Hand-over note after the visit to the façade-cleaning contractor

They wash mid-rise façades from lifts and ropes, and want the people off the wall. They need a hose-fed pressure-washing drone: a multirotor that carries the spray end of a hose from a pump on the ground. We would build 150 a year. Works cost should stay near 12,000 euros.

What it must do:
- Lift 7.9 kg of hose and liquid, and stay within 24.9 kg in flight, the limit of the small-drone rules.
- Fly 18 minutes on a charge, drawing 2.8 kW on average. It uses packs they already own: 44.4 V, 10 Ah, 225 x 155 x 75 mm, 2.9 kg each.
- Work at 310 bar through their 1.5 mm fan nozzles, and soft-wash with 45 litres a minute from a 21 bar pump.
- Aim the jet level at a wall and straight down on ledges.
- Carry 2 litres of cleaner, dosed into the soft wash and refilled without tools.
- Shut the water off if power or radio link fails.
- Show the pilot where the jet lands, and hold its distance from the wall.
- Come down under control after losing one rotor.

Limits:
- Flying width at most 2.2 m, between balconies and scaffolds.
- Stowed by one person without tools in a van bay 900 mm square and 750 mm high, standing on its own feet.
- Outdoor, wet, with chlorine-based cleaners about; IP65.

It must mate with a 3/8 inch quick coupler on half-inch hose, and with 1/4 inch quick-change nozzles.

We are an ordinary small-aircraft and equipment builder. We have sheet-metal, machining, welding, printing and electronics benches. Our suppliers cast, forge, extrude, mould plastics and rubber, thermoform, lay up composites, wind tube, cut gears and coat.

---

**What the jet and the hose ask for**

At 310 bar water leaves the nozzle at about 249 m/s. A 1.5 mm hole passes 26 litres a minute and pushes back with 2 x 31 N/mm² x 1.77 mm² = 110 N. The full aircraft weighs 244 N, so against a level jet it leans by atan(110/244) = 24 degrees, and the rotors together must give 268 N. Of the weight, 78 N is hose and liquid. Subtracting 7.9 kg from 24.9 leaves a budget of 17.0 kg for the aircraft, of which two packs take 5.8.

**Six rotors**

I compare layouts at the full 2.2 m, with 80 mm between discs. Four rotors could be 865 mm across, six 680 and eight 550, with total disc areas of 2.35, 2.18 and 1.91 m². Four need the least power, but after one failure they cannot hold level. Eight need about 7 % more power than six, and two more arms, each with over half a kilogram of bought parts. Six it is.

At 680 mm the motor circle's radius would be 760 mm, and the arms would touch the floor when folded down. I take 596 mm propellers on a 676 mm radius, which gives a width of 1,946 mm.

I estimate 42 N for 1.1 N m at 3,800 rpm and 87 N for 2.3 N m at 5,500, both to be tested. Spraying at full mass takes 45 N and 1.2 N m a rotor on average, and somewhat more at the front; the direct-drive motor gives 1.4 N m lasting and 2.8 peak. Two sealed 8 x 19 mm bearings carry each shaft. The motors hang under the arms, so that their wash does not strike pod and tube, and folded propellers lie inboard of the pods.

**Arms that fold down**

Fixed arms don't fit the van. Arms that swing sideways don't fit either: about 470 mm lies beyond each hinge, and a side of the body is only 245 mm long. So each arm drops 90 degrees and ends some 45 mm above the floor.

The hinge pin lies 8 mm below the arm's axis. Lift then presses the socket's end against the fork, and the leads pass above the pin. At peak thrust the hinge sees 87 N x 0.42 m = 37 N m. On a lever of about 23 mm that is 1.6 kN on the 6 mm pin, or 28 MPa in double shear. A hand-turned sleeve bridges the hinge and bears on a lug underneath, which jacks the arm up on to the same faces and takes out the play. The 30 x 26 mm carbon tube sees 87 N x 351 mm / 1,155 mm³ = 26 MPa at the socket.

Fork, socket and sleeve are turned from 6061; fork and socket are then milled. At 900 of each a year, forging tools would still leave every fit to be machined. The root block starts as an extruded profile.

**A body of two plates**

Two routed plates, 50 mm apart, clamp the six root blocks. The cost aim decides their material: phenolic laminate, not carbon. It also insulates under the power board. Peak thrust puts 87 N x 0.497 m / 52.5 mm = 820 N into each plate, or 21 MPa of bearing stress at four M4 screws.

Cost also splits the skin into six corners. One injection tool serves five identical ASA covers, 750 a year. The rear one, with cable glands, is printed. A thin aluminium deck closes the upper plate's service windows. Spacers squeeze the deck's foam from 4 mm to 2.5. The covers' height and bosses squeeze theirs from 3 mm to 2.

Four carbon legs, 25 x 22 mm, splay 20 degrees. A 2 g landing on two feet puts 244 N on each; 244 x sin 20° x 462 mm / 614 mm³ = 63 MPa.

**Propellers**

The blades are moulded in PA6-GF30, 900 of each hand a year; machined carbon blades would cost far more. The root is cored to a 4.5 mm web so that it moulds without voids. Each blade swings on a clamped stainless bush, between a PTFE washer and a sprung steel one, and folds for stowing. I estimate a pull of 1.6 kN at 5,500 rpm.

**Water line and tilting lance**

The hose enters 22 mm ahead of the centre, where its weight tips the level aircraft by only 1.7 N m. A welded V brace steadies the inlet. Pipes, mixing block and pivot are stainless 316, because cleaner passes through all but the inlet pipe. The lance's thinnest wall, 11.4 over 8 mm, sees 91 MPa of hoop stress at 310 bar.

A lance fixed to the body would lean with it and point asin(110/244) = 27 degrees low. So the lance tilts from 30 degrees up to 90 down, which keeps the jet level from 19.4 kg upward. Its line passes through the tilt axis, so recoil asks no torque. Lance and nozzle weigh on the axis with about 0.8 N m. A waterproof servo through 2 : 1 gears gives 2.8 N m lasting and 8.5 peak; the swivel's friction under pressure must be measured. The hub runs in two plastic bushes, and a stay leads the recoil from their bracket to the belly.

A bought ball valve opens under power and shuts by spring: 2 N m lasting, 4 peak. A 25 bar metering pump doses cleaner through a check valve, which full pressure holds shut. The rotationally moulded tank holds about 2.5 litres and unscrews by hand.

**Sight and position**

A bought gimbal camera with its own 0.02 N m motor covers the lance's range. A forward radar measures the wall distance. Two satellite antennas, about a metre apart on the side arms, give heading.

**Leads**

Both packs work in parallel, each through a 125 A fuse. If only these cleared a short in an arm, both would blow and drop the aircraft. So each arm has a 60 A fuse on the power board, well above its peak of 37 A. A short sends its whole current through the arm's fuse but only half through each pack's, so the arm's should blow first, at the price of one rotor; that is to be tested. Three waves in each tube hold the slack that folding takes. The payload has its own 12 V regulator, so its faults don't cut the radio.

**Assembly and service**

Root blocks go on the lower plate first, then electronics, covers, legs and arms. Each pod's loom is threaded through with its plugs on. Upper plate and deck close the body. The payload is built and proofed on the bench, then hung on six screws, a stay screw, the tank bolt and one plug. Propellers, tank and packs come last.

**Check against the brief**

- Flying mass with 7.9 kg lifted: missed. The pieces add up to about 19.3 kg against the 17.0 budget, which leaves 5.6 kg. The frame and the stainless line are where to save: 2.3 kg must come out, piece by piece, which may raise the works cost. This change isn't in the model below yet, and it holds up the release.
- 18 minutes at 2.8 kW: missed. Spraying at full mass draws about 3.4 kW at 85 % efficiency, and 888 Wh lasts 16 minutes, down to empty packs. Hovering without the jet meets 2.8 kW up to about 24 kg. The flight controller lands with a fifth of the charge left, after 12.5 minutes' spraying or 15 at 2.8 kW; would the buyer accept that?
- 310 bar: met by calculation, with 91 MPa in the lance against a yield of about 205 for annealed 316, and bought parts rated for 345 bar or more; each line is proofed.
- Soft wash: to be tested, with the 6 mm tip that comes with the nozzle. At 45 litres a minute it takes 3.5 bar and the line about 9, which leaves 8.5 of the pump's 21 for the hose; a 4.5 mm tip would take 11 and leave 1. Half-inch hose loses about 0.26 bar a metre and the climb 0.1, so that feeds some 23 m of hose straight up. The buyer must say how high the façades are.
- Level jet: met from 19.4 kg. Once lightened to 17.0, the aircraft needs 2.4 kg of hose and liquid for that, so on low floors it must fly with a full tank.
- Straight down: missed at full pressure below about 20 kg. The recoil then takes all the front rotors' thrust, so that work needs less pressure, if the buyer agrees, or a lance pivot nearer the centre than its present 295 mm; this stays open. The flight controller acts while they can still steer: it stops the lance on its way down, or shuts the water if it is down already. Whether lance and valve react in time is to be tested.
- Cleaner: met, 2.5 litres against 2, refilled by hand.
- Water shut-off: to be tested. A spring shuts the valve when its power goes, which a lost radio link also cuts, but it must also close against 310 bar.
- View of the jet: the camera tilts as far as the lance; the view through spray is to be tested. Wall distance: to be tested.
- One rotor lost: to be tested. Four rotors must give 61 N each at 1.6 N m, above the lasting rating but below peak, and with neighbours turning opposite ways, yaw can be corrected only one way: the flight controller shuts the water, or the jet would sweep round with the aircraft, and gives up heading to stay level.
- Flying width: met, 1,946 mm of the 2,200 allowed.
- Stowed: met, about 780 x 610 x 640 mm with the lance hanging, in a bay of 900 x 900 x 750. The arms have no damper and are lowered by hand.
- IP65: to be tested.
- Chlorine-based cleaners: not shown. The buyer must name the cleaners and their strength; then the NBR hose, the 316 line and the 420 hinge pins must be checked against them, and changed if they don't last, before release.
- Packs, hose coupler and nozzles: met, with 226 x 156 mm between the tray's lips for packs of 225 x 155, a 3/8 inch plug and a 1/4 inch coupler.
- Cost: not costed; a priced parts list must be set against the 12,000 euros before release. Laminate plates, the shared cover tool, six like arms and moulded blades serve it.

The blade root needs a fatigue test first: gusts bend it at the foot of the boss, and the mould leaves a knit line nearby.

design.py (build123d, millimetres) builds the pieces and their assembly, and ends with product, the parts list, where each made piece names the folder of its shop programs. Its other words: bodies: what moves as one, the first standing still; joins: how the copies of a body hold; joints: a tree, each at 0 in the pose drawn; holds_by: the pair that keeps a setting, or hand, or load; stops: copies that meet at the end of a range; couples: gears, screws, belts and cables; cables: drawn only; order: each copy with the way it comes from, and how far; show: about six seconds of the product at work; comes_out: pulls right out; in_place: wound, tied or threaded where it sits; carries: the load of its use; yearly: how many are made in a year; spec: the ratings, loads, sizes and flows of such a product; lead: screwed in along its way; drives: what moves each axis; tools: tool points with their payload; balances: it walks, flies, swims or balances. Part 1 of 4:

FILE: design.py
"""Hose-fed cleaning hexacopter: plate body, six folding arms with inverted pods, four legs, spray payload."""
import math
from functools import cache

from build123d import *


# ---- Threads: major diameter, pitch, tap drill
M3, M4, M5 = (3, 0.5, 2.5), (4, 0.7, 3.3), (5, 0.8, 4.2)
M10_FINE = (10, 1, 9)
G1_4, G3_8 = (13.16, 1.337, 11.8), (16.66, 1.337, 15.25)  # ISO 228 pipe threads
CLEAR_M3, CLEAR_M4, CLEAR_M5 = 3.4, 4.5, 5.5
M3_TAP, M4_TAP, FORK_TAP, POST_TAP, PLUG_TAP = (6.5, 8), (9, 10.5), (9.5, 12), (11, 14), (10, 12)  # blind holes: depth of thread and of drill
TAPPING_PILOT = 2.3
LEAD_IN = 0.5

# ---- Body
BELLY = 493
PLATE_T = 2.5
BODY_GAP = 50
BODY_APOTHEM, BODY_CORNER_R = 212, 6
DECK_T, DECK_GAP, DECK_FOAM, DECK_BAND, SPACER_D = 0.6, 2.5, 4, 6, 8  # spacers set the gap that squeezes the foam band
FLOOR = BELLY + PLATE_T
CEILING = FLOOR + BODY_GAP
ROOF = CEILING + PLATE_T
DECK = ROOF + DECK_GAP + DECK_T
ARM_ANGLES = [30 + 60 * n for n in range(6)]
# service windows of the upper plate: x, y, length, width
WINDOWS = [(0, 0, 290, 78), (-5, 92, 130, 66), (-5, -92, 130, 66), (-98, 86, 36, 70), (-98, -86, 36, 70), (94, 86, 44, 70), (94, -86, 44, 70)]
WINDOW_R = 12
CORNER_POST_R, DECK_BOLT = 232, (202, 40)
RADAR_POSTS = [(205, 25), (205, -25)]
AERIAL_SPOTS = [(80, 197), (80, -197)]
BUTTON_SPOT, VENT_SPOT = (-82, -194), (-82, 194)
COMPASS_SPOT, RADAR_LEAD_SPOT = (168, 0), (172, 42)
CONNECTOR_SPOT = (170, 8)

# ---- Corner covers, measured out along an arm and across it
COVER_OUT, COVER_RECESS, COVER_STEP = 211, 190, 60
COVER_WALL, COVER_DRAFT = 2.4, 0.45  # the upright walls lean in for the mould
COVER_FOAM, COVER_GAP = 3, 2  # foam all round a cover, free and squeezed
COVER_H = BODY_GAP - 2 * COVER_GAP
COVER_SCREWS = [(181, 36), (202, 100)]
COVER_BOSS_D, COVER_BOSS_H, COVER_EAR_T = 6.4, 9, 2
COVER_PILOT = (1.2, 1.1)  # radii of the drafted pilot hole
GLAND_ACROSS, GLAND_Z, PACK_LEAD_PITCH = 84, 26, 7
GLAND_M12, GLAND_M20 = (12, 7, 15, 21), (20, 8, 25, 27)  # thread, its length, spanner size, height

# ---- Root block
ROOT_R, DIHEDRAL = 208, 4
ROOT_FACE = Rot(Y=90 - DIHEDRAL)
ROOT_L, ROOT_W = 52, 42
ROOT_FRONT, ROOT_BAR, ROOT_BACK = 8, 5.5, 4
ROOT_SEAL_X, ROOT_SEAL_L, ROOT_SEAL_R = -13.5, 21, 1
ROOT_HOLES = [(x, y) for x in (-15, -43) for y in (-16, 16)]
ROOT_WINDOW_X, ROOT_WINDOW, ROOT_REAR_WINDOW = -29, (32, 23, 4.5), (35, 38, 5.5)
ROOT_WEB = (-21.5, -18)  # it backs the foam where the covers end
LEAD_SEAL_D, LEAD_SEAL_T, LEAD_SEAL_SEAT = 21, 5, 20
LEAD_SEAL_SLIT, PILOT_SEAT_L = 0.5, 3.2
LEAD_WAYS = [(3, 2.5, 3.4), (-3, 2.5, 3.4), (-1.5, -3.5, 2.2), (3, -3.5, 2.2)]  # y, z and hole for plus, minus, signal and antenna lead

# ---- Fold joint, measured along the arm from the root block's face
FORK_PILOT_D, FORK_PILOT_L, FORK_BORE = 22, 3, 18
FORK_FLANGE_D, FORK_FLANGE_L, FORK_PCD = 40, 4, 30
FOLD_D, FORK_CHAMBER = 36, (14, 31, 31)  # the chamber lightens the fork: from, to, diameter
LOCK_THREAD, LOCK_FROM, LOCK_TO = (FOLD_D, 2, 33.9), 58, 73
# The sleeve is screwed against a lug below the pin, which jacks the arm up on to the fork's end faces: weight and lift then both pull on the pin
LOCK_LUG_D, LOCK_LUG_FROM, LOCK_LUG_ANGLE, LOCK_LUG_FLANK_R = 41, 18.5, 45, 6
DRAG_RING, DRAG_GROOVE = (33.5, 1.5), (32.5, 34.6, 33.6)  # an O-ring keeps the sleeve from creeping; its groove: from, to, diameter
PIN_AT, PIN_DROP, PIN_D, PIN_L = 45, 8, 6, 28  # the hinge lies under the sleeve
KNUCKLE_R, TONGUE_R, FORK_SLOT, TONGUE_W = 10.5, 7, 16, 15.8
KNUCKLE_RELIEF = 0.5
SET_SCREW_Y, SET_SCREW_L = 11.5, 6
BUSH_D, BUSH_L = 8, 6
BUTT = PIN_AT + KNUCKLE_R
SOCKET_END, SOCKET_D = 114, 33
LEAD_SLOT, LEAD_SLOT_Z = (19, 9.6, 3.2), 5.3  # the loom's XT60 plug passes
FORK_WAY_H = 12  # the floor of the fork's slot is open to this height, in line with the socket's slot
SLACK_WAVES, SLACK_PITCH, SLACK_DEPTH = 3, 56, 13  # the leads lie in waves in the tube
DRAIN_D, FORK_DRAIN_AT, TUBE_DRAIN_AT = 3, 16, 76  # underneath, where the dihedral leads water
SLEEVE_D, SLEEVE_FROM, SLEEVE_END, SLEEVE_WAIST = 42, 25, 70, (31, 53, 39.6)  # waist: from, to, diameter
SLEEVE_THREAD_L, SLEEVE_BORE = 9, FOLD_D + 0.15
FOLD_RANGE = 90
TUBE_D, TUBE_BORE, TUBE_FROM, TUBE_L = 30, 26, 62, 357
TUBE_SEAT = 30.1
CROSS_BOLT_AT, CROSS_HOLE_D = 108, 5
BARREL_D, BARREL_L, BARREL_HEAD, BARREL_TAP = 4.95, 32, (9.5, 2.5), 12  # sleeve nut M4

# ---- Pod, measured from where the motor's axis crosses the arm's
POD_REAR, POD_NOSE, POD_R, POD_HALF_H = -46, 38, 35, 18
POD_AT = TUBE_FROM + TUBE_L - POD_REAR
POD_WALL, POD_END_WALL, POD_FLOOR = 2, 7, 2
POD_FOAM, POD_GAP, POD_STOP_D, LENS_SEAL_T = 1.5, 1, 5, 2
NECK_L, NECK_R, NECK_LEAD_D = 50, 17, TUBE_BORE
LUG_OUT, LUG_HALF_H, SLIT_W = 24, 7, 1.5
POD_BOLT_X = -85
SLIT_SAW_D, SLIT_SAW_Y = 40, 33
PINCH_SCREWS, PINCH_SEAT_D, PINCH_SEAT_Z = [(-88, 20), (-66, 20)], 6.2, 5
POD_SCREWS = [(-43, 19), (-43, -19), (35, 6.5), (35, -6.5)]
PHASE_HOLE_X, PHASE_HOLE_D, SHAFT_HOLE_D = 24, 10, 14
POD_COVER_T, CROWN_R, CROWN_TOP_R, CROWN_H = 1.8, 29, 23, 4
LENS_W, LENS_H, LENS_DEPTH, LENS_WALL, LENS_PITCH, LENS_WELL = 42, 24, 10.5, 1.6, 28, 7.4
LENS_Z, LENS_WASHER_T = POD_HALF_H - LENS_H / 2, 0.5
LIGHT_BOARD, LIGHT_HOLE_D, LIGHT_SEAL = (36, 18), 7, (1.8, 8, 6)
BOARD_T, BOARD_CORNER_R = 1.6, 4
ESC_SIZE, ESC_X = (48, 26, 13), -12

# ---- Motor 6218 and propeller
MOTOR_D, MOTOR_H, MOTOR_PCD, MOTOR_SHAFT = 70, 30, 50, 8
MOTOR_BASE_T, BELL_T = 4.5, 3
BELL_HUB_T, FLUX_RING_T, AIR_GAP = 4.5, 2, 0.5
MOTOR_BEARING, MOTOR_BEARING_Z = (8, 19, 6), (-6.5, -23.5)  # two 698
STATOR_D, STATOR_H, STATOR_TOP, STATOR_TEETH, MAGNETS = 62, 18, -7, 24, 28
HUB_PCD, HUB_T, HUB_GAP, HUB_PLATE_T = 20, 5, 11, 2
HUB_R, HUB_EAR_R = 15, 9
BLADE_PIVOT, BLADE_ROOT_W, BLADE_ROOT_L, BLADE_ROOT_T = 24, 26, 18, 8.8
BLADE_WEB, BLADE_BOSS_D, BLADE_RIM = 4.5, 14.4, 3.1  # the root's web, the boss round its eye and its rim
BLADE_FILLET = 1  # at the foot of boss and rim
BLADE_BUSH_D, BLADE_BUSH_BORE, BLADE_WASHER_T = 8, 5.1, 0.5
DISC_SPRING = (8.2, 16, 0.4, 0.9)  # DIN 2093 C: bore, outside, thickness, free height
SPRING_ROOM = HUB_GAP - BLADE_ROOT_T - 2 * BLADE_WASHER_T  # two discs in series press each blade with 140 N
HUB_TOP = -POD_HALF_H - MOTOR_H
BLADE_Z = HUB_TOP - HUB_T - BLADE_WASHER_T - BLADE_ROOT_T / 2
# blade sections for 8.8 inch pitch: distance from the pivot, chord, thickness, angle, sweep back, camber, land of the trailing edge
BLADE_ROWS = [(46, 44, 4.6, 21, 5, 1.5, 1.8), (64, 51, 4.4, 21, 6, 2.1, 0.9), (93, 49, 4, 17, 5, 2.2, 0.9), (133, 43, 3.4, 13, 4, 1.9, 0.9), (178, 35, 2.7, 10, 3, 1.6, 0.9),
              (223, 27, 2.1, 8, 2, 1.2, 0.9), (256, 20, 1.7, 7, 2, 0.8, 0.9), (274, 12, 1.4, 7, 4, 0.4, 0.9)]  # the melt fills no thinner edge
BLADE_RUN_OUTS = (0, 0.04, 0.11, 0.12, 0.14, 0.86, 0.89, 0.9, 1)  # shares of the chord where the root's edges fade into the first section
BLADE_STEPS = [k / 6 for k in range(7)]  # stations along the neck, and along each edge of its sections
BLADE_CONING, BLADE_CONED_FROM = 2, 21
ROTOR_PHASES = [71, 22, -9, -33, 67, 39]  # each propeller's angle to its arm

# ---- Legs
LEG_TOP, LEG_SPLAY, LEG_L = (108, 156), 20, 520
LEG_D, LEG_BORE, LEG_SEAT, LEG_FROM = 25, 22, 25.1, 20
LEG_HEAD_D, LEG_HEAD_L, LEG_BARREL_D, LEG_BARREL_FROM, LEG_SOCKET_L = 45, 16, 29, 26, 58
LEG_HOLE_PITCH, LEG_CORE_D, LEG_BOLT_AT, LEG_SAW_X = 23, 18, 44, -28
FOOT_D, FOOT_L, FOOT_SOLE, FOOT_EDGE = 36, 42, 10, 6.5

# ---- Satellite antennas on the side arms
SIDE_ARMS = (1, 4)
ANTENNA_AT, ANTENNA_D, ANTENNA_H, ANTENNA_PITCH = 304, 28, 72, 20
SADDLE_L, SADDLE_W, SADDLE_H, SADDLE_WALL, SADDLE_SPLIT = 36, 50, 36, 4, 0.5
SADDLE_SCREWS = [(x, y) for x in (-11, 11) for y in (-20.5, 20.5)]
SADDLE_EAR, SADDLE_CAP_EAR, ANTENNA_SEAT = 13, 5, 5
COAX_HOLE_D, SMA, SMA_L = 10, (6.35, 0.7), 5  # an SMA plug passes saddle and tube

# ---- Batteries
PACK_SIZE, PACK_EDGE = (225, 155, 75), 6
PACK_SPOTS = [(-5, 92), (-5, -92)]
TRAY_T, TRAY_BASE, TRAY_BEND_R = 1.5, (222, 152), 1.5
TRAY_LIP_H, TRAY_LIP_W, TRAY_LIP_GAP = 14, 90, 0.5
TRAY_HOLES = [(x, y) for x in (-40, 40) for y in (-45, 45)]
TRAY_WINDOWS = [(0, 0, 52, 116), (-76, 0, 44, 116), (76, 0, 44, 116)]
TRAY_CORNER_R, PAD_T, PAD_HOLE_D = 6, 5, 10
STRAP_X, STRAP_W, STRAP_T = 78, 36, 1.5
TRAY_Z = DECK + DECK_GAP
PACK_Z = TRAY_Z + TRAY_T + PAD_T
PLUG_R, PLUG_Z = 286, 576

# ---- Radar
RADAR_FACE, RADAR_SIZE, RADAR_Z = 247, (30, 92, 52), 15
BRACKET_FROM, BRACKET_W, BRACKET_H, BRACKET_T = 196, 104, 38, 3
RADAR_SCREW_Y, RADAR_SCREW_Z = 38, 26

# ---- Electronics between the plates
POST_H = 4
POWER_BOARD, POWER_HOLES = (124, 80), [(x, y) for x in (-56, 56) for y in (-34, 34)]
ARM_SOCKETS = [(40, 25), (14, 25), (-12, 25), (-12, -25), (14, -25), (40, -25)]
ARM_FUSES, ARM_FUSE_SIZE = [(x - 13, y) for x, y in ARM_SOCKETS], (8, 12, 5)  # one beside each arm's socket
PACK_INLETS = [(-48, 15), (-48, -15)]
AUX_SOCKETS, SENSE_SOCKET = {"payload 12 V": (12, -5), "5 V": (22, -5), "avionics 12 V": (32, -5)}, (-30, 34)
XT60_PITCH, XT60_HOLE, TERMINAL_PITCH, TERMINAL_HOLE = 7.2, 4.5, 15, 6.2
TERMINAL_W, TERMINAL_H, RING_LUG_T, RING_LUG_L, RING_LUG_D = 10, 8, 1.5, 19, 7
DRIVER_SPOT, DRIVER_BOARD = (-5, -92), (76, 54)
DRIVER_HOLES = [(x, y) for x in (-33.5, 33.5) for y in (-22.5, 22.5)]
DRIVER_SOCKETS = {"supply": (-31, 0), "controller": (-6, 0), "signals": (-19, 0), "loads": (31, 0)}
CONTROLLER_SPOT, CONTROLLER_SIZE, DAMPER_H = (108, 0), (68, 46, 20), 10
# a keyed socket for each lead on the controller's carrier, in four rows; the two antenna sockets are in its sides
CONTROLLER_ROWS = {-28.5: ("motor 3", "5 V", "sense", "motor 4"), -20.5: ("motor 2", "radio", "remote ID", "motor 5"),
                   20.5: ("12 V", "service", "button", "payload"), 28.5: ("motor 1", "radar", "compass", "motor 6")}
CONTROLLER_SOCKETS = {name: (x, 11 * (1.5 - k)) for x, names in CONTROLLER_ROWS.items() for k, name in enumerate(names)}
DAMPER_TAP = 4.5
DAMPER_SPOTS = [(x, y) for x in (-22, 22) for y in (-28, 28)]
RADIO_SPOT, RADIO_SIZE = (-5, 92), (60, 56, 16)
MODULE_SIZE, MODULE_PITCH = (44, 28, 12), 30
MODULE_SPOTS = {"payload 12 V": (-98, -92), "avionics 12 V": (88, 92), "5 V": (-98, 92), "ID": (-172, 0)}
FUSE_SPOTS, FUSE_SIZE = [(-116, 20), (-116, -20)], (50, 20, 22)

# ---- Spray payload
PAYLOAD_POST_L, PAYLOAD_POST_D = 90, 10
PAYLOAD_TOP = BELLY - PAYLOAD_POST_L
PAYLOAD_Z = PAYLOAD_TOP - PLATE_T
STRUT_END, REAR_POST, FRONT_POST = (63, 110), (-82, 68), (200, 55)
PAYLOAD_EDGE = [(-152, 26, 14), (-100, 86, 14), (66, 137, 16), (256, 44, 30), (316, 44, 8)]
LANCE_SLOT = (281, 12)
PAYLOAD_WINDOWS, CAMERA_LEAD_SPOT = [(100, 48, 44, 26)], (182, 0)  # ways for the leads
WATER_Z = 425
WATER_H = WATER_Z - PAYLOAD_TOP
PIPE_D, PIPE_BORE, PIPE_THREAD_L, STUD_L = 14, 8, 14, 12  # stud length of ISO 1179
PORT_TAP, PORT_DRILL, PASSAGE_D = STUD_L + 2.1, 16.5, 7.5  # flat-bottomed ports
LANCE_RING, RISER_RING = (8.2, 11.5, 1), (10.2, 14, 1)  # copper, shut in at the bottom of a port as in a gauge connection
PORT_DEPTH = PORT_DRILL - LANCE_RING[2]
SPIGOT_L = PORT_DEPTH - STUD_L
RISER_X, RISER_D, RISER_BORE, RISER_L, RISER_THREADS = 22, 17, 10, 144, (24, 62)
COLLAR_Z, COLLAR_H, COLLAR_FACE, COLLAR_L, COLLAR_BORE = 308, 36, 15, 30, 17.5
STRUT_D, STRUT_WALL, STRUT_SLOPE = 22, 1.5, 40
STRUT_DRAIN_AT, STRUT_DRAIN_D = 6, 3  # it also vents the tube for welding
BRACE_PAD, BRACE_PAD_T, BRACE_EYE = [(21, -14.5, 10), (21, 11, 10), (6, 29, 6)], 5, 21  # the screw lies beside the strut
BRACE_REACH = math.hypot(STRUT_END[0] - RISER_X, STRUT_END[1])
BRACE_ANGLE = math.degrees(math.atan2(STRUT_END[1], STRUT_END[0] - RISER_X))
STRUT_L = (BRACE_REACH - COLLAR_FACE) / math.cos(math.radians(STRUT_SLOPE))
MIXER_FRONT, MIXER_SIDE, MIXER_TOP, MIXER_FOOT_D, DOSING_BORE = 27, 21, 10.5, 23, 4
MIXER_EDGE = [(-12, -12, 11), (MIXER_FRONT, -12, 2), (MIXER_FRONT, 12, 2), (9, 12, 6.5), (9, MIXER_SIDE, 2), (-9, MIXER_SIDE, 2), (-12, 8, 10)]
NIPPLE_L, VALVE_L, VALVE_SCREWS, VALVE_HOLE_D, ACTUATOR = 10, 50, [(0, -9.5), (0, 9.5)], 6, (48, 34, 44)
VALVE_X = RISER_X + MIXER_FRONT + NIPPLE_L + VALVE_L / 2
TILT_X, TILT_RANGE = 295, [-30, 90]  # the travel upward keeps the jet level while the aircraft leans against it
HUB_BODY_R, HUB_BODY_HALF, HUB_FLAT, HUB_INLET_Y = 10, 10.9, 24, -21
TILT_BUSH, BUSH_FLANGE, JOURNAL_PLAY, END_PLAY = (12, 14, 9), (20, 1), 0.04, 0.1
HUB_SQUARE, SQUARE_PLAY = 8, 0.03
SWIVEL_R, SWIVEL_HEX_L, SWIVEL_INLET, SWIVEL_L = 13, 7, 22, 32  # from the hub's face
HOSE_D, HOSE_FITTING_L, HOSE_NUT_L, HOSE_CONE = 14, 27, 10, (5.5, 2.6)  # 60 degree cones of ISO 8434-6
HOSE_FROM = VALVE_X + VALVE_L / 2 + STUD_L
HOSE_SPAN, HOSE_OFFSET = TILT_X - SWIVEL_R - STUD_L - HOSE_FROM, HUB_INLET_Y - SWIVEL_INLET
SERVO_PLATE_Y, SERVO_PLATE_T, TILT_BOSS_D, TILT_BOSS_L = 12, 8, 22, 19
SERVO_PLATE_SCREWS = (-13, 8)
STAY_SPOT, STAY_T = RADAR_POSTS[0], 5  # the bracket's stay is screwed to this standoff
GEAR_MODULE, WHEEL_TEETH, PINION_TEETH, WHEEL_W, PINION_W, BACKLASH = 1, 40, 20, 6, 7, 0.08
WHEEL_Y = SERVO_PLATE_Y + TILT_BOSS_L + BUSH_FLANGE[1] + END_PLAY
HUB_END_Y = WHEEL_Y + WHEEL_W - 0.3
SERVO_X, SERVO_Y = -GEAR_MODULE * (WHEEL_TEETH + PINION_TEETH) / 2, SERVO_PLATE_Y + SERVO_PLATE_T
SERVO_HOLES = [(x, z) for x in (-34.85, 14.65) for z in (-5, 5)]  # standard-size servo
SERVO_MIDDLE, SERVO_WINDOW, SERVO_EAR_T, SERVO_OUT, SERVO_TAP = -10.1, (42, 21.6, 2.2), 2.5, 15.4, 5.5
SPLINE_D, SPLINE_ROOT, SPLINE_TEETH, SPLINE_DEPTH, SPLINE_PLAY = 5.9, 5.3, 25, 3.5, 0.03  # 25T servo spline
LANCE_L = 285
LANCE_FROM = TILT_X + HUB_FLAT - PORT_DEPTH
COUPLER_X, COUPLER_BALLS, NOZZLE_L = LANCE_FROM + LANCE_L - PORT_DEPTH, 32, 112
ORIFICE_D = 1.5  # 26 litres a minute and 110 N at 310 bar
CAMERA_X, CAMERA_DROP, CAMERA_D, CAMERA_SCREWS = 258, 44, 42, [(-22, -10), (-22, 10)]
PUMP_X, PUMP_PITCH, HOSE_SPOT = -24, 56, (8, 72)

# ---- Tank
TANK_X, TANK_Z = -131, 178
TANK_BOTTOM, TANK_SHOULDER, TANK_H, TANK_CORNER, TANK_EDGE = (112, 184), (130, 208), 128, 46, 12
TANK_WALL, TANK_NECK_D, TANK_NECK_TOP = 3, 49, 166  # wall and neck
NECK_LEAD, NECK_FLANK, NECK_RIB, CAP_GROOVE, CAP_BORE = 4, 30, (52, 1.2), (52.8, 1.6), 49.8  # trapezoidal thread: diameter and width at the crest
TANK_VENT, OUTLET_HOLE = (-14, 62), 10.2
CAP_D, CAP_DEPTH, CAP_TOP, CAP_STEM_D = 61, 18, 6, 30
CAP_SEAL_T, CAP_SEAL_FITTED = 2.5, 2
CAP_RELIEF, CAP_RELIEF_D = 6, 53.2
CAP_PCD, CAP_PILOT_D, CAP_PILOT_L = 21, 3.3, 16  # three screws keep the cap from turning with the tank
TANK_POST_D, TANK_POST_SEAT, TANK_POST_L, TANK_BOLT_AT = 12, 12.2, 125, 8  # it reaches from the belly down into the cap's stem
TANK_POST_Z = BELLY - TANK_POST_L
BREATHER_SPOT = (-118, 34)

# ---- Grommet for the hoses
RUBBER_GROMMET_HOLE = 12  # hole in the panel
RUBBER_GROMMET_T = 3  # panel thickness
RUBBER_GROMMET_BORE = 8  # bore, for the hose
RUBBER_GROMMET_OD = 16  # flange diameter
RUBBER_GROMMET_F = 2  # flange thickness, each side
RUBBER_GROMMET_H = 7  # height over all
RUBBER_GROMMET_SKIN = 0  # skin that closes the bore at the outer face, 0 if open

UP = (Align.CENTER, Align.CENTER, Align.MIN)
DOWN = (Align.CENTER, Align.CENTER, Align.MAX)


# ======== Sketches that several pieces use
def outline(points, plane=Plane.XY):
    """A polygon; a third number rounds that corner."""
    with BuildSketch(plane) as sketch:
        Polygon(*[p[:2] for p in points], align=None)
        for x, y, radius in (p for p in points if len(p) > 2):
            fillet(sketch.vertices().sort_by_distance((x, y, 0))[0], radius)
    return sketch.sketch


def both_sides(half):
    """The corners of a shape that is symmetric about x, from those on one side."""
    return half + [(x, -y, *rest) for x, y, *rest in reversed(half) if abs(y) > 1e-6]


def rounded(length, width, radius, z=0):
    with BuildSketch(Plane.XY.offset(z)) as sketch:
        RectangleRounded(length, width, radius)
    return sketch.sketch


def window(x, y, length, width):
    return Pos(x, y) * rounded(length, width, WINDOW_R)


def pierced(blank, holes=(), windows=()):
    """A flat blank with holes (diameter, centres) and round-cornered windows."""
    with BuildSketch() as sketch:
        add(blank)
        for d, spots in holes:
            with Locations(*spots):
                Circle(d / 2, mode=Mode.SUBTRACT)
        for sizes in windows:
            add(window(*sizes), mode=Mode.SUBTRACT)
    return sketch.sketch


def turned(x, y, angle):
    c, s = math.cos(math.radians(angle)), math.sin(math.radians(angle))
    return (x * c - y * s, x * s + y * c)


def bolt_circle(pcd):
    return [turned(pcd / 2, 0, 45 + 90 * k) for k in range(4)]


def around(centre, spots):
    return [(centre[0] + x, centre[1] + y) for x, y in spots]


LEG_SPOTS = [(sx * LEG_TOP[0], sy * LEG_TOP[1]) for sx, sy in ((1, 1), (-1, 1), (-1, -1), (1, -1))]
LEG_HOLES = bolt_circle(LEG_HOLE_PITCH * math.sqrt(2))
LEG_POSTS = [p for spot in LEG_SPOTS for p in around(spot, [turned(*h, 45) for h in LEG_HOLES])]
ROOT_SCREWS = [turned(ROOT_R + x, y, a) for a in ARM_ANGLES for x, y in ROOT_HOLES]
CORNER_POSTS = [turned(CORNER_POST_R, 0, 60 * k) for k in range(6)]
DECK_BOLTS = [turned(DECK_BOLT[0], side * DECK_BOLT[1], a) for a in ARM_ANGLES for side in (1, -1)]
TRAY_POSTS = [p for spot in PACK_SPOTS for p in around(spot, TRAY_HOLES)]
DECK_POSTS = CORNER_POSTS + RADAR_POSTS + TRAY_POSTS
COVER_BOSSES = both_sides([turned(out, -across, 30) for out, across in COVER_SCREWS])
COVER_ANGLES = [0, 60, 120, 240, 300, 180]
COVER_HOLES = [turned(*p, a) for a in COVER_ANGLES for p in COVER_BOSSES]
BOARD_POSTS = POWER_HOLES + around(DRIVER_SPOT, DRIVER_HOLES)
TERMINALS = [(x, y + s * TERMINAL_PITCH / 2) for x, y in PACK_INLETS for s in (-1, 1)]
MODULE_HOLES = [(-MODULE_PITCH / 2, 0), (MODULE_PITCH / 2, 0)]
MODULE_SCREWS = [p for spot in (RADIO_SPOT, *MODULE_SPOTS.values(), *FUSE_SPOTS) for p in around(spot, MODULE_HOLES)]
DAMPERS = around(CONTROLLER_SPOT, DAMPER_SPOTS)
BRACE_POST = around(STRUT_END, [turned(0, BRACE_EYE, BRACE_ANGLE)])[0]
PAYLOAD_POSTS = [(x, side * y) for x, y in (BRACE_POST, REAR_POST, FRONT_POST) for side in (1, -1)]
CAP_SCREWS = [turned(CAP_PCD / 2, 0, 120 * k) for k in range(3)]
BLOCK_SCREWS = [(TILT_X + x, SERVO_PLATE_Y + SERVO_PLATE_T / 2) for x in SERVO_PLATE_SCREWS]
VALVE_FEET = around((VALVE_X, 0), VALVE_SCREWS)
BELLY_POSTS = PAYLOAD_POSTS + [(TANK_X, 0)]
BELLY_SCREWS = [p for p in ROOT_SCREWS + DECK_POSTS if p != STAY_SPOT]
UNIT_SCREWS = around((CAMERA_X, 0), CAMERA_SCREWS) + [(PUMP_X, s * PUMP_PITCH / 2) for s in (-1, 1)]

LOWER_HOLES = [(CLEAR_M3, COVER_HOLES + BOARD_POSTS + MODULE_SCREWS + DAMPERS), (CLEAR_M4, ROOT_SCREWS + LEG_POSTS + DECK_POSTS),
               (CLEAR_M5, BELLY_POSTS), (20.4, [CONNECTOR_SPOT])]
PANEL_SPOTS = [BUTTON_SPOT, VENT_SPOT]
UPPER_HOLES = [(CLEAR_M4, ROOT_SCREWS + LEG_POSTS + DECK_POSTS + DECK_BOLTS), (6.5, AERIAL_SPOTS), (12.2, PANEL_SPOTS), (16, [COMPASS_SPOT]), (23, [RADAR_LEAD_SPOT])]
DECK_PORTS = [(12, AERIAL_SPOTS), (19, PANEL_SPOTS)]
DECK_HOLES = [(CLEAR_M4, DECK_POSTS + DECK_BOLTS), (8, [COMPASS_SPOT]), (12.2, [RADAR_LEAD_SPOT])] + DECK_PORTS
PAYLOAD_HOLES = [(CLEAR_M3, UNIT_SCREWS), (CLEAR_M4, BLOCK_SCREWS + around((TANK_X, 0), CAP_SCREWS)), (CLEAR_M5, PAYLOAD_POSTS),
                 (RUBBER_GROMMET_HOLE, [BREATHER_SPOT, HOSE_SPOT]), (RISER_D, [(RISER_X, 0)]), (TANK_POST_SEAT, [(TANK_X, 0)]), (VALVE_HOLE_D, VALVE_FEET), (10, [STAY_SPOT, CAMERA_LEAD_SPOT])]


# ======== Body
def body_outline(inset=0):
    return outline([(*turned((BODY_APOTHEM - inset) / math.cos(math.pi / 6), 0, 60 * k), BODY_CORNER_R) for k in range(6)])


@cache
def make_lower_plate():
    """The belly; the heads of the screws that pass it are set in sealant."""
    with BuildPart() as plate:
        extrude(pierced(body_outline(), LOWER_HOLES), PLATE_T, dir=(0, 0, 1))
    return plate.part


@cache
def make_upper_plate():
    with BuildPart() as plate:
        extrude(pierced(body_outline(), UPPER_HOLES, WINDOWS), PLATE_T, dir=(0, 0, 1))
    return plate.part


@cache
def make_deck_gasket():
    with BuildPart() as gasket:  # a band of soft closed-cell EPDM, with an eye round each hole along the deck's edge
        with BuildSketch():
            add(body_outline(0.5))
            add(body_outline(0.5 + DECK_BAND), mode=Mode.SUBTRACT)
            for hole, spots in [(SPACER_D + 0.4, CORNER_POSTS + DECK_BOLTS)] + DECK_PORTS:
                with Locations(*spots):
                    Circle(hole / 2 + DECK_FOAM)
                    Circle(hole / 2, mode=Mode.SUBTRACT)
        extrude(amount=DECK_FOAM)
    return gasket.part


@cache
def make_deck():
    with BuildPart() as deck:
        extrude(pierced(body_outline(), DECK_HOLES), DECK_T, dir=(0, 0, 1))
    return deck.part


def cover_band(outer, inner, z=0, end_gap=COVER_GAP):
    """The plan of a cover's wall, between two distances in from its outside: recess, step, corner, step, recess."""
    def line(inset):
        out, recess, step = COVER_OUT - inset, COVER_RECESS - inset, COVER_STEP + inset
        return both_sides([turned(recess, -ROOT_W / 2 - end_gap, 30), (*turned(recess, -step, 30), 2 + inset),
                           (*turned(out, -step, 30), 5 - inset), (out / math.cos(math.pi / 6), 0, 5 - inset)])
    return outline(line(inner) + line(outer)[::-1], Plane.XY.offset(z))


def cover_shell(draft):
    with BuildPart() as cover:
        loft([cover_band(0, COVER_WALL, 0, COVER_GAP - 0.4 * draft), cover_band(draft, COVER_WALL - draft, COVER_H, COVER_GAP + 0.6 * draft)], ruled=True)
        with BuildSketch():  # ears for the screws
            for x, y in COVER_BOSSES:
                with Locations(Pos(x, y) * Rot(Z=math.copysign(30, y)) * Pos(1.5, 0)):
                    RectangleRounded(12.5, 10, 1)
        extrude(amount=COVER_EAR_T)
        with Locations(*[(x, y, -COVER_GAP) for x, y in COVER_BOSSES]):  # the bosses stand on the plate and set the foam's squeeze
            Cone(COVER_BOSS_D / 2, COVER_BOSS_D / 2 + 0.15, COVER_GAP, align=UP)
            with Locations((0, 0, COVER_GAP)):
                Cone(COVER_BOSS_D / 2 + 0.15, COVER_BOSS_D / 2, COVER_BOSS_H - COVER_GAP, align=UP)
            Cone(*COVER_PILOT, COVER_BOSS_H, align=UP, mode=Mode.SUBTRACT)
    return cover.part


@cache
def make_corner_cover():
    return cover_shell(COVER_DRAFT)


GLAND_SEATS = [Rot(Z=30 * s) * Pos(COVER_OUT, -s * GLAND_ACROSS, GLAND_Z) * Rot(Y=90) for s in (-1, 1)]


@cache
def make_rear_cover():
    with BuildPart() as cover:
        add(cover_shell(0))
        with Locations(*GLAND_SEATS):
            Hole(GLAND_M20[0] / 2 + 0.2, COVER_WALL + 1)
    return cover.part


@cache
def make_cover_gasket():
    with BuildPart() as gasket:  # closed-cell EPDM
        extrude(cover_band(-0.5, COVER_WALL + 0.6), COVER_FOAM, dir=(0, 0, 1))
    return gasket.part


def root_section():
    """Outside and two voids of the root block's profile, in x and z; its front leans back by the dihedral."""
    lean, top, inside = math.tan(math.radians(DIHEDRAL)), BODY_GAP / 2, BODY_GAP / 2 - ROOT_BAR
    wall, back, (web_rear, web_front) = ROOT_FRONT / math.cos(math.radians(DIHEDRAL)), ROOT_BACK - ROOT_L, ROOT_WEB
    return ([(-ROOT_L, -top), (top * lean, -top), (-top * lean, top), (-ROOT_L, top)],
            [(back, -inside, 1), (web_rear, -inside, 1), (web_rear, inside, 1), (back, inside, 1)],
            [(web_front, -inside, 0.8), (inside * lean - wall, -inside, 1), (-inside * lean - wall, inside, 1), (web_front, inside, 0.8)])


@cache
def make_root_block():
    outside, *voids = root_section()
    with BuildPart() as block:  # bedded in sealant on both plates
        extrude(outline(outside, Plane.XZ), ROOT_W / 2, both=True)
        for void in voids:
            extrude(outline(void, Plane.XZ), ROOT_W / 2, both=True, mode=Mode.SUBTRACT)
        with BuildSketch():
            with Locations((ROOT_WINDOW_X, 0)):
                RectangleRounded(*ROOT_WINDOW)
        extrude(amount=BODY_GAP, both=True, mode=Mode.SUBTRACT)
        with BuildSketch(Plane.YZ.offset(-ROOT_L)):  # way for the leads and the driver
            RectangleRounded(*ROOT_REAR_WINDOW)
        extrude(amount=ROOT_L + ROOT_WEB[1] + 1, mode=Mode.SUBTRACT)
        with Locations(*ROOT_HOLES):
            Hole(M4[0] / 2)
        with Locations(ROOT_FACE):
            CounterSinkHole(FORK_PILOT_D / 2, FORK_PILOT_D / 2 + LEAD_IN, PILOT_SEAT_L, 90)
            Hole(LEAD_SEAL_SEAT / 2, ROOT_FRONT + 1)
            with Locations(*bolt_circle(FORK_PCD)):
                Hole(CLEAR_M4 / 2, ROOT_FRONT + 1)
    return block.part


@cache
def make_root_seal():
    with BuildPart() as seal:  # shuts the open side of a root block and takes the cover's end
        extrude(rounded(ROOT_SEAL_L, BODY_GAP, ROOT_SEAL_R), COVER_FOAM)
    return seal.part


def lead_seal(ways):
    """It is slipped over the finished loom and pressed in from inside the body; its seat shuts the slits."""
    with BuildPart() as seal:  # what runs down the arm stays outside
        Cylinder(LEAD_SEAL_D / 2, LEAD_SEAL_T, align=UP)
        for y, z, hole in ways:
            with Locations(Pos(-z, y) * Rot(Z=math.degrees(math.atan2(y, -z)))):
                Hole(hole / 2)
                Box(LEAD_SEAL_D, LEAD_SEAL_SLIT, LEAD_SEAL_T, align=(Align.MIN, Align.CENTER, Align.MIN), mode=Mode.SUBTRACT)
    return seal.part


@cache
def make_lead_seal():
    return lead_seal(LEAD_WAYS[:3])


@cache
def make_side_lead_seal():
    return lead_seal(LEAD_WAYS)


# ======== Fold joint, built along x
def fork_profile():
    pilot, body, lug = FORK_PILOT_D / 2 - 0.03, FOLD_D / 2, LOCK_LUG_D / 2
    return [(-FORK_PILOT_L, pilot - LEAD_IN), (LEAD_IN - FORK_PILOT_L, pilot), (0, pilot), (0, FORK_FLANGE_D / 2), (FORK_FLANGE_L, FORK_FLANGE_D / 2),
            (FORK_FLANGE_L + 2, body), (LOCK_LUG_FROM, body), (LOCK_LUG_FROM + lug - body, lug), (SLEEVE_FROM, lug), (SLEEVE_FROM, body),
            (BUTT - LEAD_IN, body), (BUTT, body - LEAD_IN)]


def fork_way():
    return Plane.YZ.offset(PIN_AT - TONGUE_R) * Pos(0, FORK_WAY_H / 2) * rounded(FORK_SLOT, FORK_WAY_H, LEAD_SLOT[2])


@cache
def make_fold_fork():
    bore, (start, end, chamber), (near, far, root) = FORK_BORE / 2, FORK_CHAMBER, DRAG_GROOVE
    with BuildPart() as fork:  # its flange is bedded in sealant round the screws
        revolve(outline(fork_profile() + [(BUTT, bore), (end, bore), (end, chamber / 2), (start, chamber / 2), (start, bore), (-FORK_PILOT_L, bore)]), Axis.X)
        revolve(outline([(near, root / 2), (near, FOLD_D), (far, FOLD_D), (far, root / 2)]), Axis.X, mode=Mode.SUBTRACT)
        with BuildSketch(Plane.YZ.offset(LOCK_LUG_FROM)):  # of the turned collar, only the lug underneath is left
            with BuildLine(mode=Mode.PRIVATE) as way:
                CenterArc((0, 0), FOLD_D / 2 + LOCK_LUG_FLANK_R + 0.05, LOCK_LUG_ANGLE - 90, 360 - 2 * LOCK_LUG_ANGLE)
            SlotArc(way.edge(), 2 * LOCK_LUG_FLANK_R)
        extrude(amount=SLEEVE_FROM - LOCK_LUG_FROM, mode=Mode.SUBTRACT)
        with Locations((PIN_AT - TONGUE_R, 0, 0)):
            Box(FOLD_D, FORK_SLOT, 2 * FOLD_D, align=(Align.MIN, Align.CENTER, Align.CENTER), mode=Mode.SUBTRACT)
        extrude(fork_way(), PIN_AT - TONGUE_R - end, dir=(-1, 0, 0), mode=Mode.SUBTRACT)  # the loom's plug passes straight over the tongue
        with BuildSketch(Plane.XZ):
            with Locations((PIN_AT, KNUCKLE_RELIEF - PIN_DROP)):
                Rectangle(FOLD_D, FOLD_D, align=(Align.MIN, Align.MAX))
                Circle(KNUCKLE_R, mode=Mode.SUBTRACT)
            with Locations((PIN_AT, -PIN_DROP)):
                Circle(PIN_D / 2)
        extrude(amount=FOLD_D, both=True, mode=Mode.SUBTRACT)
        with Locations(Rot(Y=-90)):
            with Locations(*bolt_circle(FORK_PCD)):
                Hole(M4[0] / 2, FORK_TAP[0])
                Hole(M4[2] / 2, FORK_TAP[1])
        with Locations(Pos(BUTT, SET_SCREW_Y, -PIN_DROP) * Rot(Y=90)):  # the pin's set screw is reached with the arm folded
            Hole(M3[0] / 2, KNUCKLE_R)
        with Locations((FORK_DRAIN_AT, 0, -FOLD_D / 2)):
            Hole(DRAIN_D / 2, 5)
    return fork.part


def socket_profile():
    return [(LOCK_TO - 1.5, FOLD_D / 2), (LOCK_TO, SOCKET_D / 2), (SOCKET_END - 0.3, SOCKET_D / 2), (SOCKET_END, SOCKET_D / 2 - 0.3)]


def tongue_outline():
    with BuildSketch(Plane.XZ) as sketch:
        with Locations((PIN_AT + KNUCKLE_RELIEF, -PIN_DROP)):
            Circle(TONGUE_R)
            Rectangle(KNUCKLE_R, 2 * TONGUE_R, align=(Align.MIN, Align.CENTER))
    return sketch.sketch


def lead_slot(flare=0):
    width, height, radius = LEAD_SLOT
    return Plane.YZ.offset(BUTT) * Pos(0, LEAD_SLOT_Z) * rounded(width + 2 * flare, height + 2 * flare, radius + flare)


@cache
def make_fold_socket():
    with BuildPart() as socket:
        revolve(outline([(BUTT, 0), (BUTT, FOLD_D / 2), *socket_profile(), (SOCKET_END, TUBE_SEAT / 2 + LEAD_IN),
                         (SOCKET_END - LEAD_IN, TUBE_SEAT / 2), (TUBE_FROM, TUBE_SEAT / 2), (TUBE_FROM, 0)]), Axis.X)
        extrude(tongue_outline(), TONGUE_W / 2, both=True)
        with BuildSketch(Plane.XZ):
            with Locations((PIN_AT, -PIN_DROP)):
                Circle(BUSH_D / 2)
            with Locations((CROSS_BOLT_AT, 0)):
                Circle(CROSS_HOLE_D / 2)
        extrude(amount=FOLD_D, both=True, mode=Mode.SUBTRACT)
        extrude(lead_slot(), TUBE_FROM - BUTT + 1, mode=Mode.SUBTRACT)
        extrude(lead_slot(LEAD_IN), LEAD_IN, taper=45, mode=Mode.SUBTRACT)
        with Locations((TUBE_DRAIN_AT, 0, -SOCKET_D / 2)):
            Hole(DRAIN_D / 2, 5)
    return socket.part


UNLOCKED = 360 * (CROSS_BOLT_AT - BARREL_HEAD[0] / 2 - SLEEVE_END) / LOCK_THREAD[1]  # degrees; off its thread, the sleeve slides on to the cross bolt's head


def sleeve_profile():
    grip, (start, end, waist) = SLEEVE_D / 2, SLEEVE_WAIST
    return [(SLEEVE_FROM, grip - LEAD_IN), (SLEEVE_FROM + LEAD_IN, grip), (start - 2, grip), (start, waist / 2), (end - 2, waist / 2), (end, grip),
            (SLEEVE_END - LEAD_IN, grip), (SLEEVE_END, grip - LEAD_IN)]


def sleeve_bore():
    """The lead-in for the O-ring, and the plain bore that bridges the hinge."""
    bore = SLEEVE_BORE / 2
    return [(SLEEVE_FROM, bore + LEAD_IN), (SLEEVE_FROM + 3 * LEAD_IN, bore), (SLEEVE_END - SLEEVE_THREAD_L, bore)]


@cache
def make_lock_sleeve():
    thread = LOCK_THREAD[0] / 2
    with BuildPart() as sleeve:
        revolve(outline([*sleeve_profile(), (SLEEVE_END, thread), (SLEEVE_END - SLEEVE_THREAD_L, thread), *reversed(sleeve_bore())]), Axis.X)
    return sleeve.part


@cache
def make_arm_tube(coax_hole=False):
    with BuildPart() as tube:
        with BuildSketch(Plane.YZ):
            Circle(TUBE_D / 2)
            Circle(TUBE_BORE / 2, mode=Mode.SUBTRACT)
        extrude(amount=TUBE_L)
        with Locations(Pos(CROSS_BOLT_AT - TUBE_FROM, 0, 0) * Rot(X=90), Pos(POD_AT + POD_BOLT_X - TUBE_FROM, 0, 0)):  # drilled in one jig, they set the rotor's axis
            Hole(CROSS_HOLE_D / 2)
        with Locations((TUBE_DRAIN_AT - TUBE_FROM, 0, -TUBE_D / 2)):
            Hole(DRAIN_D / 2, 5)
        if coax_hole:
            with Locations((ANTENNA_AT - TUBE_FROM, 0, TUBE_D / 2)):
                Hole(COAX_HOLE_D / 2, 5)
    return tube.part


# ======== Pod
def pod_outline():
    return outline(both_sides([(POD_NOSE, 23, 2), (2, POD_R + 2, POD_R), (POD_REAR, LUG_OUT)]))


def pod_pocket(inset=0):
    side, end = POD_WALL + inset, POD_END_WALL + inset
    return outline(both_sides([(POD_NOSE - end, 25.6 - side, 6.5), (2, POD_R + 1.9 - side, POD_R - side), (POD_REAR + end, 25.8 - side, 6.5)]))


def neck_outline():
    """The tube clamp from behind: a ring with a lug on one side."""
    with BuildSketch(Plane.YZ.offset(POD_REAR)) as sketch:
        Circle(NECK_R)
        Rectangle(LUG_OUT, 2 * LUG_HALF_H, align=(Align.MIN, Align.CENTER))
        fillet(sketch.vertices().filter_by(lambda v: 0 < v.X < NECK_R), 6.5)
    return sketch.sketch


LENS_SEAT = Plane((POD_NOSE, 0, LENS_Z), x_dir=(0, 1, 0), z_dir=(1, 0, 0)).location
LENS_SCREWS = [(-LENS_PITCH / 2, 0), (LENS_PITCH / 2, 0)]


@cache
def make_motor_mount():
    with BuildPart() as mount:
        extrude(pod_outline(), POD_HALF_H, both=True)
        extrude(neck_outline(), NECK_L, dir=(-1, 0, 0))
        extrude(Pos(0, 0, POD_FLOOR - POD_HALF_H) * pod_pocket(), 2 * POD_HALF_H, dir=(0, 0, 1), mode=Mode.SUBTRACT)
        with Locations(Pos(POD_REAR - NECK_L, 0, 0) * Rot(Y=-90)):
            CounterSinkHole(TUBE_SEAT / 2, TUBE_SEAT / 2 + LEAD_IN, NECK_L, 90)
            Hole(NECK_LEAD_D / 2, NECK_L + POD_END_WALL + 1)
        with BuildSketch():  # the clamp's slit runs out on the saw's radius
            with Locations((PINCH_SCREWS[1][0] - NECK_L / 2, SLIT_SAW_Y)):
                SlotCenterToCenter(NECK_L, SLIT_SAW_D)
        extrude(amount=SLIT_W / 2, both=True, mode=Mode.SUBTRACT)
        with Locations(*PINCH_SCREWS):
            Hole(M3[0] / 2)
            Cylinder(CLEAR_M3 / 2, POD_HALF_H, align=UP, mode=Mode.SUBTRACT)
            with Locations((0, 0, PINCH_SEAT_Z)):
                Cylinder(PINCH_SEAT_D / 2, POD_HALF_H, align=UP, mode=Mode.SUBTRACT)
        with Locations((POD_BOLT_X, 0)):  # the cross bolt clocks the pod and keeps it on its tube
            Hole(CROSS_HOLE_D / 2)
        with Locations(*bolt_circle(MOTOR_PCD)):
            Hole(CLEAR_M4 / 2)
        Hole(SHAFT_HOLE_D / 2)  # the floor is open to the motor and drains; the controller on it is potted
        with Locations((PHASE_HOLE_X, 0)):
            Hole(PHASE_HOLE_D / 2)
        with Locations(*[(x, y, POD_HALF_H) for x, y in POD_SCREWS]):
            Hole(M3[0] / 2, M3_TAP[0])
            Hole(M3[2] / 2, M3_TAP[1])
        with Locations(LENS_SEAT):
            Hole(LIGHT_HOLE_D / 2, POD_END_WALL + 1)
            with Locations(*LENS_SCREWS):
                Hole(M3[0] / 2, POD_END_WALL + 1)
    return mount.part


@cache
def make_pod_gasket():
    with BuildPart() as gasket:  # closed-cell EPDM; it runs inside the screws
        extrude(pod_outline(), POD_FOAM, dir=(0, 0, 1))
        extrude(pod_pocket(1), POD_FOAM, dir=(0, 0, 1), mode=Mode.SUBTRACT)
        with BuildSketch():
            with Locations(*[(x + math.copysign(POD_STOP_D / 2, x), y) for x, y in POD_SCREWS]):
                SlotCenterToCenter(POD_STOP_D, POD_STOP_D + 0.2)
        extrude(amount=POD_FOAM, mode=Mode.SUBTRACT)
    return gasket.part

@cache
def make_pod_cover():
    top = POD_COVER_T + CROWN_H
    with BuildPart() as cover:
        extrude(pod_outline(), POD_COVER_T, dir=(0, 0, 1))
        with Locations(*POD_SCREWS):  # stops that set the gasket's squeeze
            Cylinder(POD_STOP_D / 2, POD_GAP, align=DOWN)
            Hole(CLEAR_M3 / 2)
        revolve(outline([(0, POD_COVER_T), (CROWN_R, POD_COVER_T), (CROWN_TOP_R, top, 8), (0, top)], Plane.XZ), Axis.Z)
        for y in (-8, 0, 8):  # ribs that run down from the crown to the clamp
            rib = outline([(POD_REAR + 2, 1), (-20, 1), (-20, top - 1), (-30, top - 1), (POD_REAR + 2, POD_COVER_T + 0.6)], Plane.XZ.offset(y))
            extrude(rib, 0.6, both=True)
        revolve(outline([(0, 0), (CROWN_R - 0.6, 0), (CROWN_TOP_R - 0.6, CROWN_H, 6), (0, CROWN_H)], Plane.XZ), Axis.Z, mode=Mode.SUBTRACT)
    return cover.part


@cache
def make_lens():
    with BuildPart() as lens:
        extrude(rounded(LENS_W, LENS_H, 6), LENS_DEPTH, taper=5)
        fillet(lens.edges().group_by(Axis.Z)[-1], 2.4)
        with BuildPart(mode=Mode.SUBTRACT) as room:
            extrude(rounded(LENS_W - 2 * LENS_WALL, LENS_H - 2 * LENS_WALL, 6 - LENS_WALL), LENS_DEPTH - LENS_WALL, taper=5)
            fillet(room.edges().group_by(Axis.Z)[-1], 0.8)
            with BuildSketch():  # the floors of the screw wells stop on the light board and press it to the mount
                with GridLocations(LENS_PITCH + 10, 0, 2, 1):
                    SlotCenterToCenter(10, LENS_WELL + 2 * LENS_WALL)
            extrude(amount=LENS_DEPTH, taper=-2, mode=Mode.SUBTRACT)
        with BuildSketch(Plane.XY.offset(LENS_WALL)):
            with GridLocations(LENS_PITCH + 10, 0, 2, 1):
                SlotCenterToCenter(10, LENS_WELL)
        extrude(amount=LENS_DEPTH, taper=-2, mode=Mode.SUBTRACT)
        with Locations(*LENS_SCREWS):
            Hole(CLEAR_M3 / 2)
    return lens.part


@cache
def make_lens_gasket():
    with BuildPart() as gasket:  # a frame round the light board
        extrude(rounded(LENS_W, LENS_H, 6), LENS_SEAL_T)
        extrude(rounded(LIGHT_BOARD[0] + 0.8, LIGHT_BOARD[1] + 0.8, BOARD_CORNER_R), LENS_SEAL_T, mode=Mode.SUBTRACT)
    return gasket.part


def bare_board(size, holes, posts=()):
    with BuildPart() as board:
        extrude(pierced(rounded(*size, BOARD_CORNER_R), [(3.2, holes), *posts]), BOARD_T)
    return board.part


@cache
def make_light_board():
    return bare_board(LIGHT_BOARD, LENS_SCREWS)


@cache
def make_power_board():
    posts = [(x, y + s * XT60_PITCH / 2) for x, y in ARM_SOCKETS for s in (-1, 1)]
    return bare_board(POWER_BOARD, POWER_HOLES, [(XT60_HOLE, posts), (TERMINAL_HOLE, TERMINALS)])


@cache
def make_payload_board():
    return bare_board(DRIVER_BOARD, DRIVER_HOLES)


# ======== Motor: it hangs from its mounting face at z = 0
@cache
def make_motor_base():
    seat, width, (upper, lower) = MOTOR_BEARING[1] / 2, MOTOR_BEARING[2], MOTOR_BEARING_Z
    with BuildPart() as base:
        revolve(outline([(seat, 0), (32, 0), (34, -2), (34, -MOTOR_BASE_T), (13, -MOTOR_BASE_T), (13, lower), (seat, lower), (seat, lower + width),
                         (8, lower + width), (8, upper), (seat, upper)], Plane.XZ), Axis.Z)
        with Locations(*bolt_circle(MOTOR_PCD)):
            Hole(M4[0] / 2)
        with PolarLocations(PHASE_HOLE_X, 4):
            Hole(PHASE_HOLE_D / 2)
    return base.part


@cache
def make_motor_stator():
    with BuildPart() as stator:
        with BuildSketch(Plane.XY.offset(STATOR_TOP)):
            Circle(STATOR_D / 2)
            Circle(STATOR_D / 2 - 1.5, mode=Mode.SUBTRACT)
            with PolarLocations(STATOR_D / 2, STATOR_TEETH, 180 / STATOR_TEETH):
                Rectangle(5, 1.6, mode=Mode.SUBTRACT)
            with PolarLocations(24.5, STATOR_TEETH):
                Rectangle(11, 2.6)
            Circle(20)
            Circle(13, mode=Mode.SUBTRACT)
        extrude(amount=-STATOR_H)
    return stator.part


@cache
def make_motor_winding():
    with BuildPart() as winding:  # a coil on each tooth, and the ring of wire that links them
        with Locations((0, 0, STATOR_TOP - STATOR_H / 2)):
            with PolarLocations(24.8, STATOR_TEETH):
                Box(8.4, 5, STATOR_H + 3)
                Box(9, 2.6, STATOR_H, mode=Mode.SUBTRACT)
        with Locations((0, 0, STATOR_TOP + 0.2)):
            Cylinder(21.5, 1.2, align=UP)
            Cylinder(18, 1.2, align=UP, mode=Mode.SUBTRACT)
    return winding.part


@cache
def make_motor_bell():
    rim, shaft, boss, web = MOTOR_D / 2, MOTOR_SHAFT / 2, MOTOR_BEARING_Z[1], BELL_T - MOTOR_H
    hub, bore, seat, spigot = BELL_HUB_T - MOTOR_H, STATOR_D / 2 + AIR_GAP, rim - FLUX_RING_T, STATOR_TOP - STATOR_H
    with BuildPart() as bell:  # its spigot centres the flux ring, and the magnets stand on it
        revolve(outline([(shaft, boss), (5.5, boss), (5.5, hub), (14, hub), (16, web), (bore, web), (bore, spigot), (seat, spigot), (seat, web),
                         (rim, web), (rim, web - 0.5), (rim - 3, -MOTOR_H), (shaft, -MOTOR_H)], Plane.XZ), Axis.Z)
        with BuildSketch(Plane.XY.offset(-MOTOR_H)):  # cooling and drain windows between six spokes
            with PolarLocations(23.5, 6):
                RectangleRounded(11, 16, 4)
        extrude(amount=4, mode=Mode.SUBTRACT)
        with Locations(*bolt_circle(HUB_PCD)):
            Hole(M3[0] / 2)
    return bell.part


@cache
def make_motor_flux_ring():
    with BuildPart() as ring:  # the steel wall of the bell, which closes the field behind the magnets
        with BuildSketch(Plane.XY.offset(BELL_T - MOTOR_H)):
            Circle(MOTOR_D / 2)
            Circle(MOTOR_D / 2 - FLUX_RING_T, mode=Mode.SUBTRACT)
        extrude(amount=MOTOR_H - BELL_T - MOTOR_BASE_T - 1)
    return ring.part


@cache
def make_motor_magnets():
    with BuildPart() as magnets:
        with BuildSketch(Plane.XY.offset(STATOR_TOP)):
            Circle(MOTOR_D / 2 - FLUX_RING_T)
            Circle(STATOR_D / 2 + AIR_GAP, mode=Mode.SUBTRACT)
            with PolarLocations(STATOR_D / 2, MAGNETS):
                Rectangle(4, 1.2, mode=Mode.SUBTRACT)
        extrude(amount=-STATOR_H)
    return magnets.part


@cache
def make_motor_shaft():
    r, end = MOTOR_SHAFT / 2, -MOTOR_H - 5
    with BuildPart() as shaft:  # with its retaining cap; the free end pilots the hub
        revolve(outline([(0, 1.5), (5.5, 1.5), (5.5, -0.5), (r, -0.5), (r, -MOTOR_H), (r - 0.02, -MOTOR_H), (r - 0.02, end + LEAD_IN), (r - LEAD_IN, end), (0, end)], Plane.XZ), Axis.Z)
    return shaft.part


# ======== Propeller
BLADE_BOLTS = [(BLADE_PIVOT, 0), (-BLADE_PIVOT, 0)]


def hub_outline():
    with BuildSketch() as sketch:
        SlotCenterToCenter(2 * BLADE_PIVOT, 2 * HUB_EAR_R)
        RectangleRounded(2 * BLADE_PIVOT - BLADE_ROOT_W, 2 * HUB_R, 2)
        fillet(sketch.vertices().filter_by(lambda v: abs(abs(v.Y) - HUB_EAR_R) < 0.01 and abs(v.X) < HUB_R), 3.5)
    return sketch.sketch


def hub_boss():
    return rounded(2 * BLADE_PIVOT - BLADE_ROOT_W, 2 * HUB_R, 2)


@cache
def make_propeller_hub():
    with BuildPart() as hub:
        extrude(hub_outline(), HUB_T, dir=(0, 0, -1))
        extrude(hub_boss(), HUB_T + HUB_GAP, dir=(0, 0, -1))  # its flanks stop the folded blades
        Hole(MOTOR_SHAFT / 2)
        with Locations(*bolt_circle(HUB_PCD)):
            Hole(CLEAR_M3 / 2)
        with Locations(*BLADE_BOLTS):
            Hole(M5[0] / 2)
    return hub.part


@cache
def make_hub_plate():
    with BuildPart() as plate:
        extrude(pierced(hub_outline(), [(CLEAR_M3, bolt_circle(HUB_PCD)), (CLEAR_M5, BLADE_BOLTS), (MOTOR_SHAFT, [(0, 0)])]), HUB_PLATE_T)
    return plate.part


@cache
def make_blade_bush():
    with BuildPart() as bush:  # clamped between hub and plate; the blade turns on it
        Cylinder(BLADE_BUSH_D / 2, HUB_GAP, align=UP)
        Hole(BLADE_BUSH_BORE / 2)
    return bush.part


def blade_plane(row):
    """The plane of a section, with its x along the chord toward the leading edge."""
    x, _, _, angle, sweep, _, _ = row
    along, rise = turned(1, 0, angle)
    coning = (x - BLADE_CONED_FROM) * math.tan(math.radians(BLADE_CONING))
    return Plane((x, -sweep * along, coning - sweep * rise), x_dir=(0, along, rise), z_dir=(1, 0, 0))


def aerofoil(row):
    """A NACA four-digit section on a parabolic camber line, from the trailing edge round the nose and back."""
    _, chord, thick, _, _, camber, land = row
    points = []
    for k in range(-12, 13):
        s = (k / 12) ** 2
        half = 5 * (thick - 0.3 * land) * (0.2969 * s ** 0.5 - 0.126 * s - 0.3516 * s ** 2 + 0.2843 * s ** 3 - 0.1036 * s ** 4) + land * s / 2
        points.append(Vector(chord * (0.5 - s), camber * (4 * s * (1 - s) - 0.75) + math.copysign(half, k)))
    with BuildSketch(blade_plane(row)) as sketch:
        with BuildLine():
            add(Edge.make_spline(points, parameters=list(range(len(points)))))
            add(Edge.make_line(points[-1], points[0]))
        make_face()
    return sketch.sketch


def blade_root():
    with BuildPart() as root:
        with BuildSketch():
            with Locations((KNUCKLE_RELIEF, 0)):
                Circle(BLADE_ROOT_W / 2)
                Rectangle(BLADE_ROOT_L, BLADE_ROOT_W, align=(Align.MIN, Align.CENTER))
        extrude(amount=BLADE_ROOT_T / 2, both=True, taper=1)
        with BuildSketch(*[Plane(Rot(X=a)).offset(BLADE_WEB / 2) for a in (0, 180)]):  # cored from both sides, round a boss
            with Locations((KNUCKLE_RELIEF, 0)):
                Circle(BLADE_ROOT_W / 2 - BLADE_RIM)
                Rectangle(BLADE_ROOT_L, BLADE_ROOT_W - 2 * BLADE_RIM, align=(Align.MIN, Align.CENTER))
            Circle(BLADE_BOSS_D / 2, mode=Mode.SUBTRACT)
        extrude(amount=BLADE_ROOT_T, mode=Mode.SUBTRACT)
        split(bisect_by=Plane.YZ.offset(BLADE_ROOT_L), keep=Keep.BOTTOM)
        floors = root.faces().filter_by(Plane.XY).sort_by(SortBy.AREA)[-2:]
        fillet(floors.edges().sort_by(Axis.X)[:-2], BLADE_FILLET)
    return root.part


def neck_point(start, skin, u, t):
    """The point at t, 0 to 1, of a curve that leaves the root's end square and runs into the aerofoil's skin at u without a kink."""
    end = skin.position_at(u, 0)
    way = skin.position_at(u, 0.001) - end
    lead = (end.X - start.X) / 3
    return Vector(Edge.make_bezier(start, start + (lead, 0, 0), end - way * lead / way.X, end).geom_adaptor().Value(t))
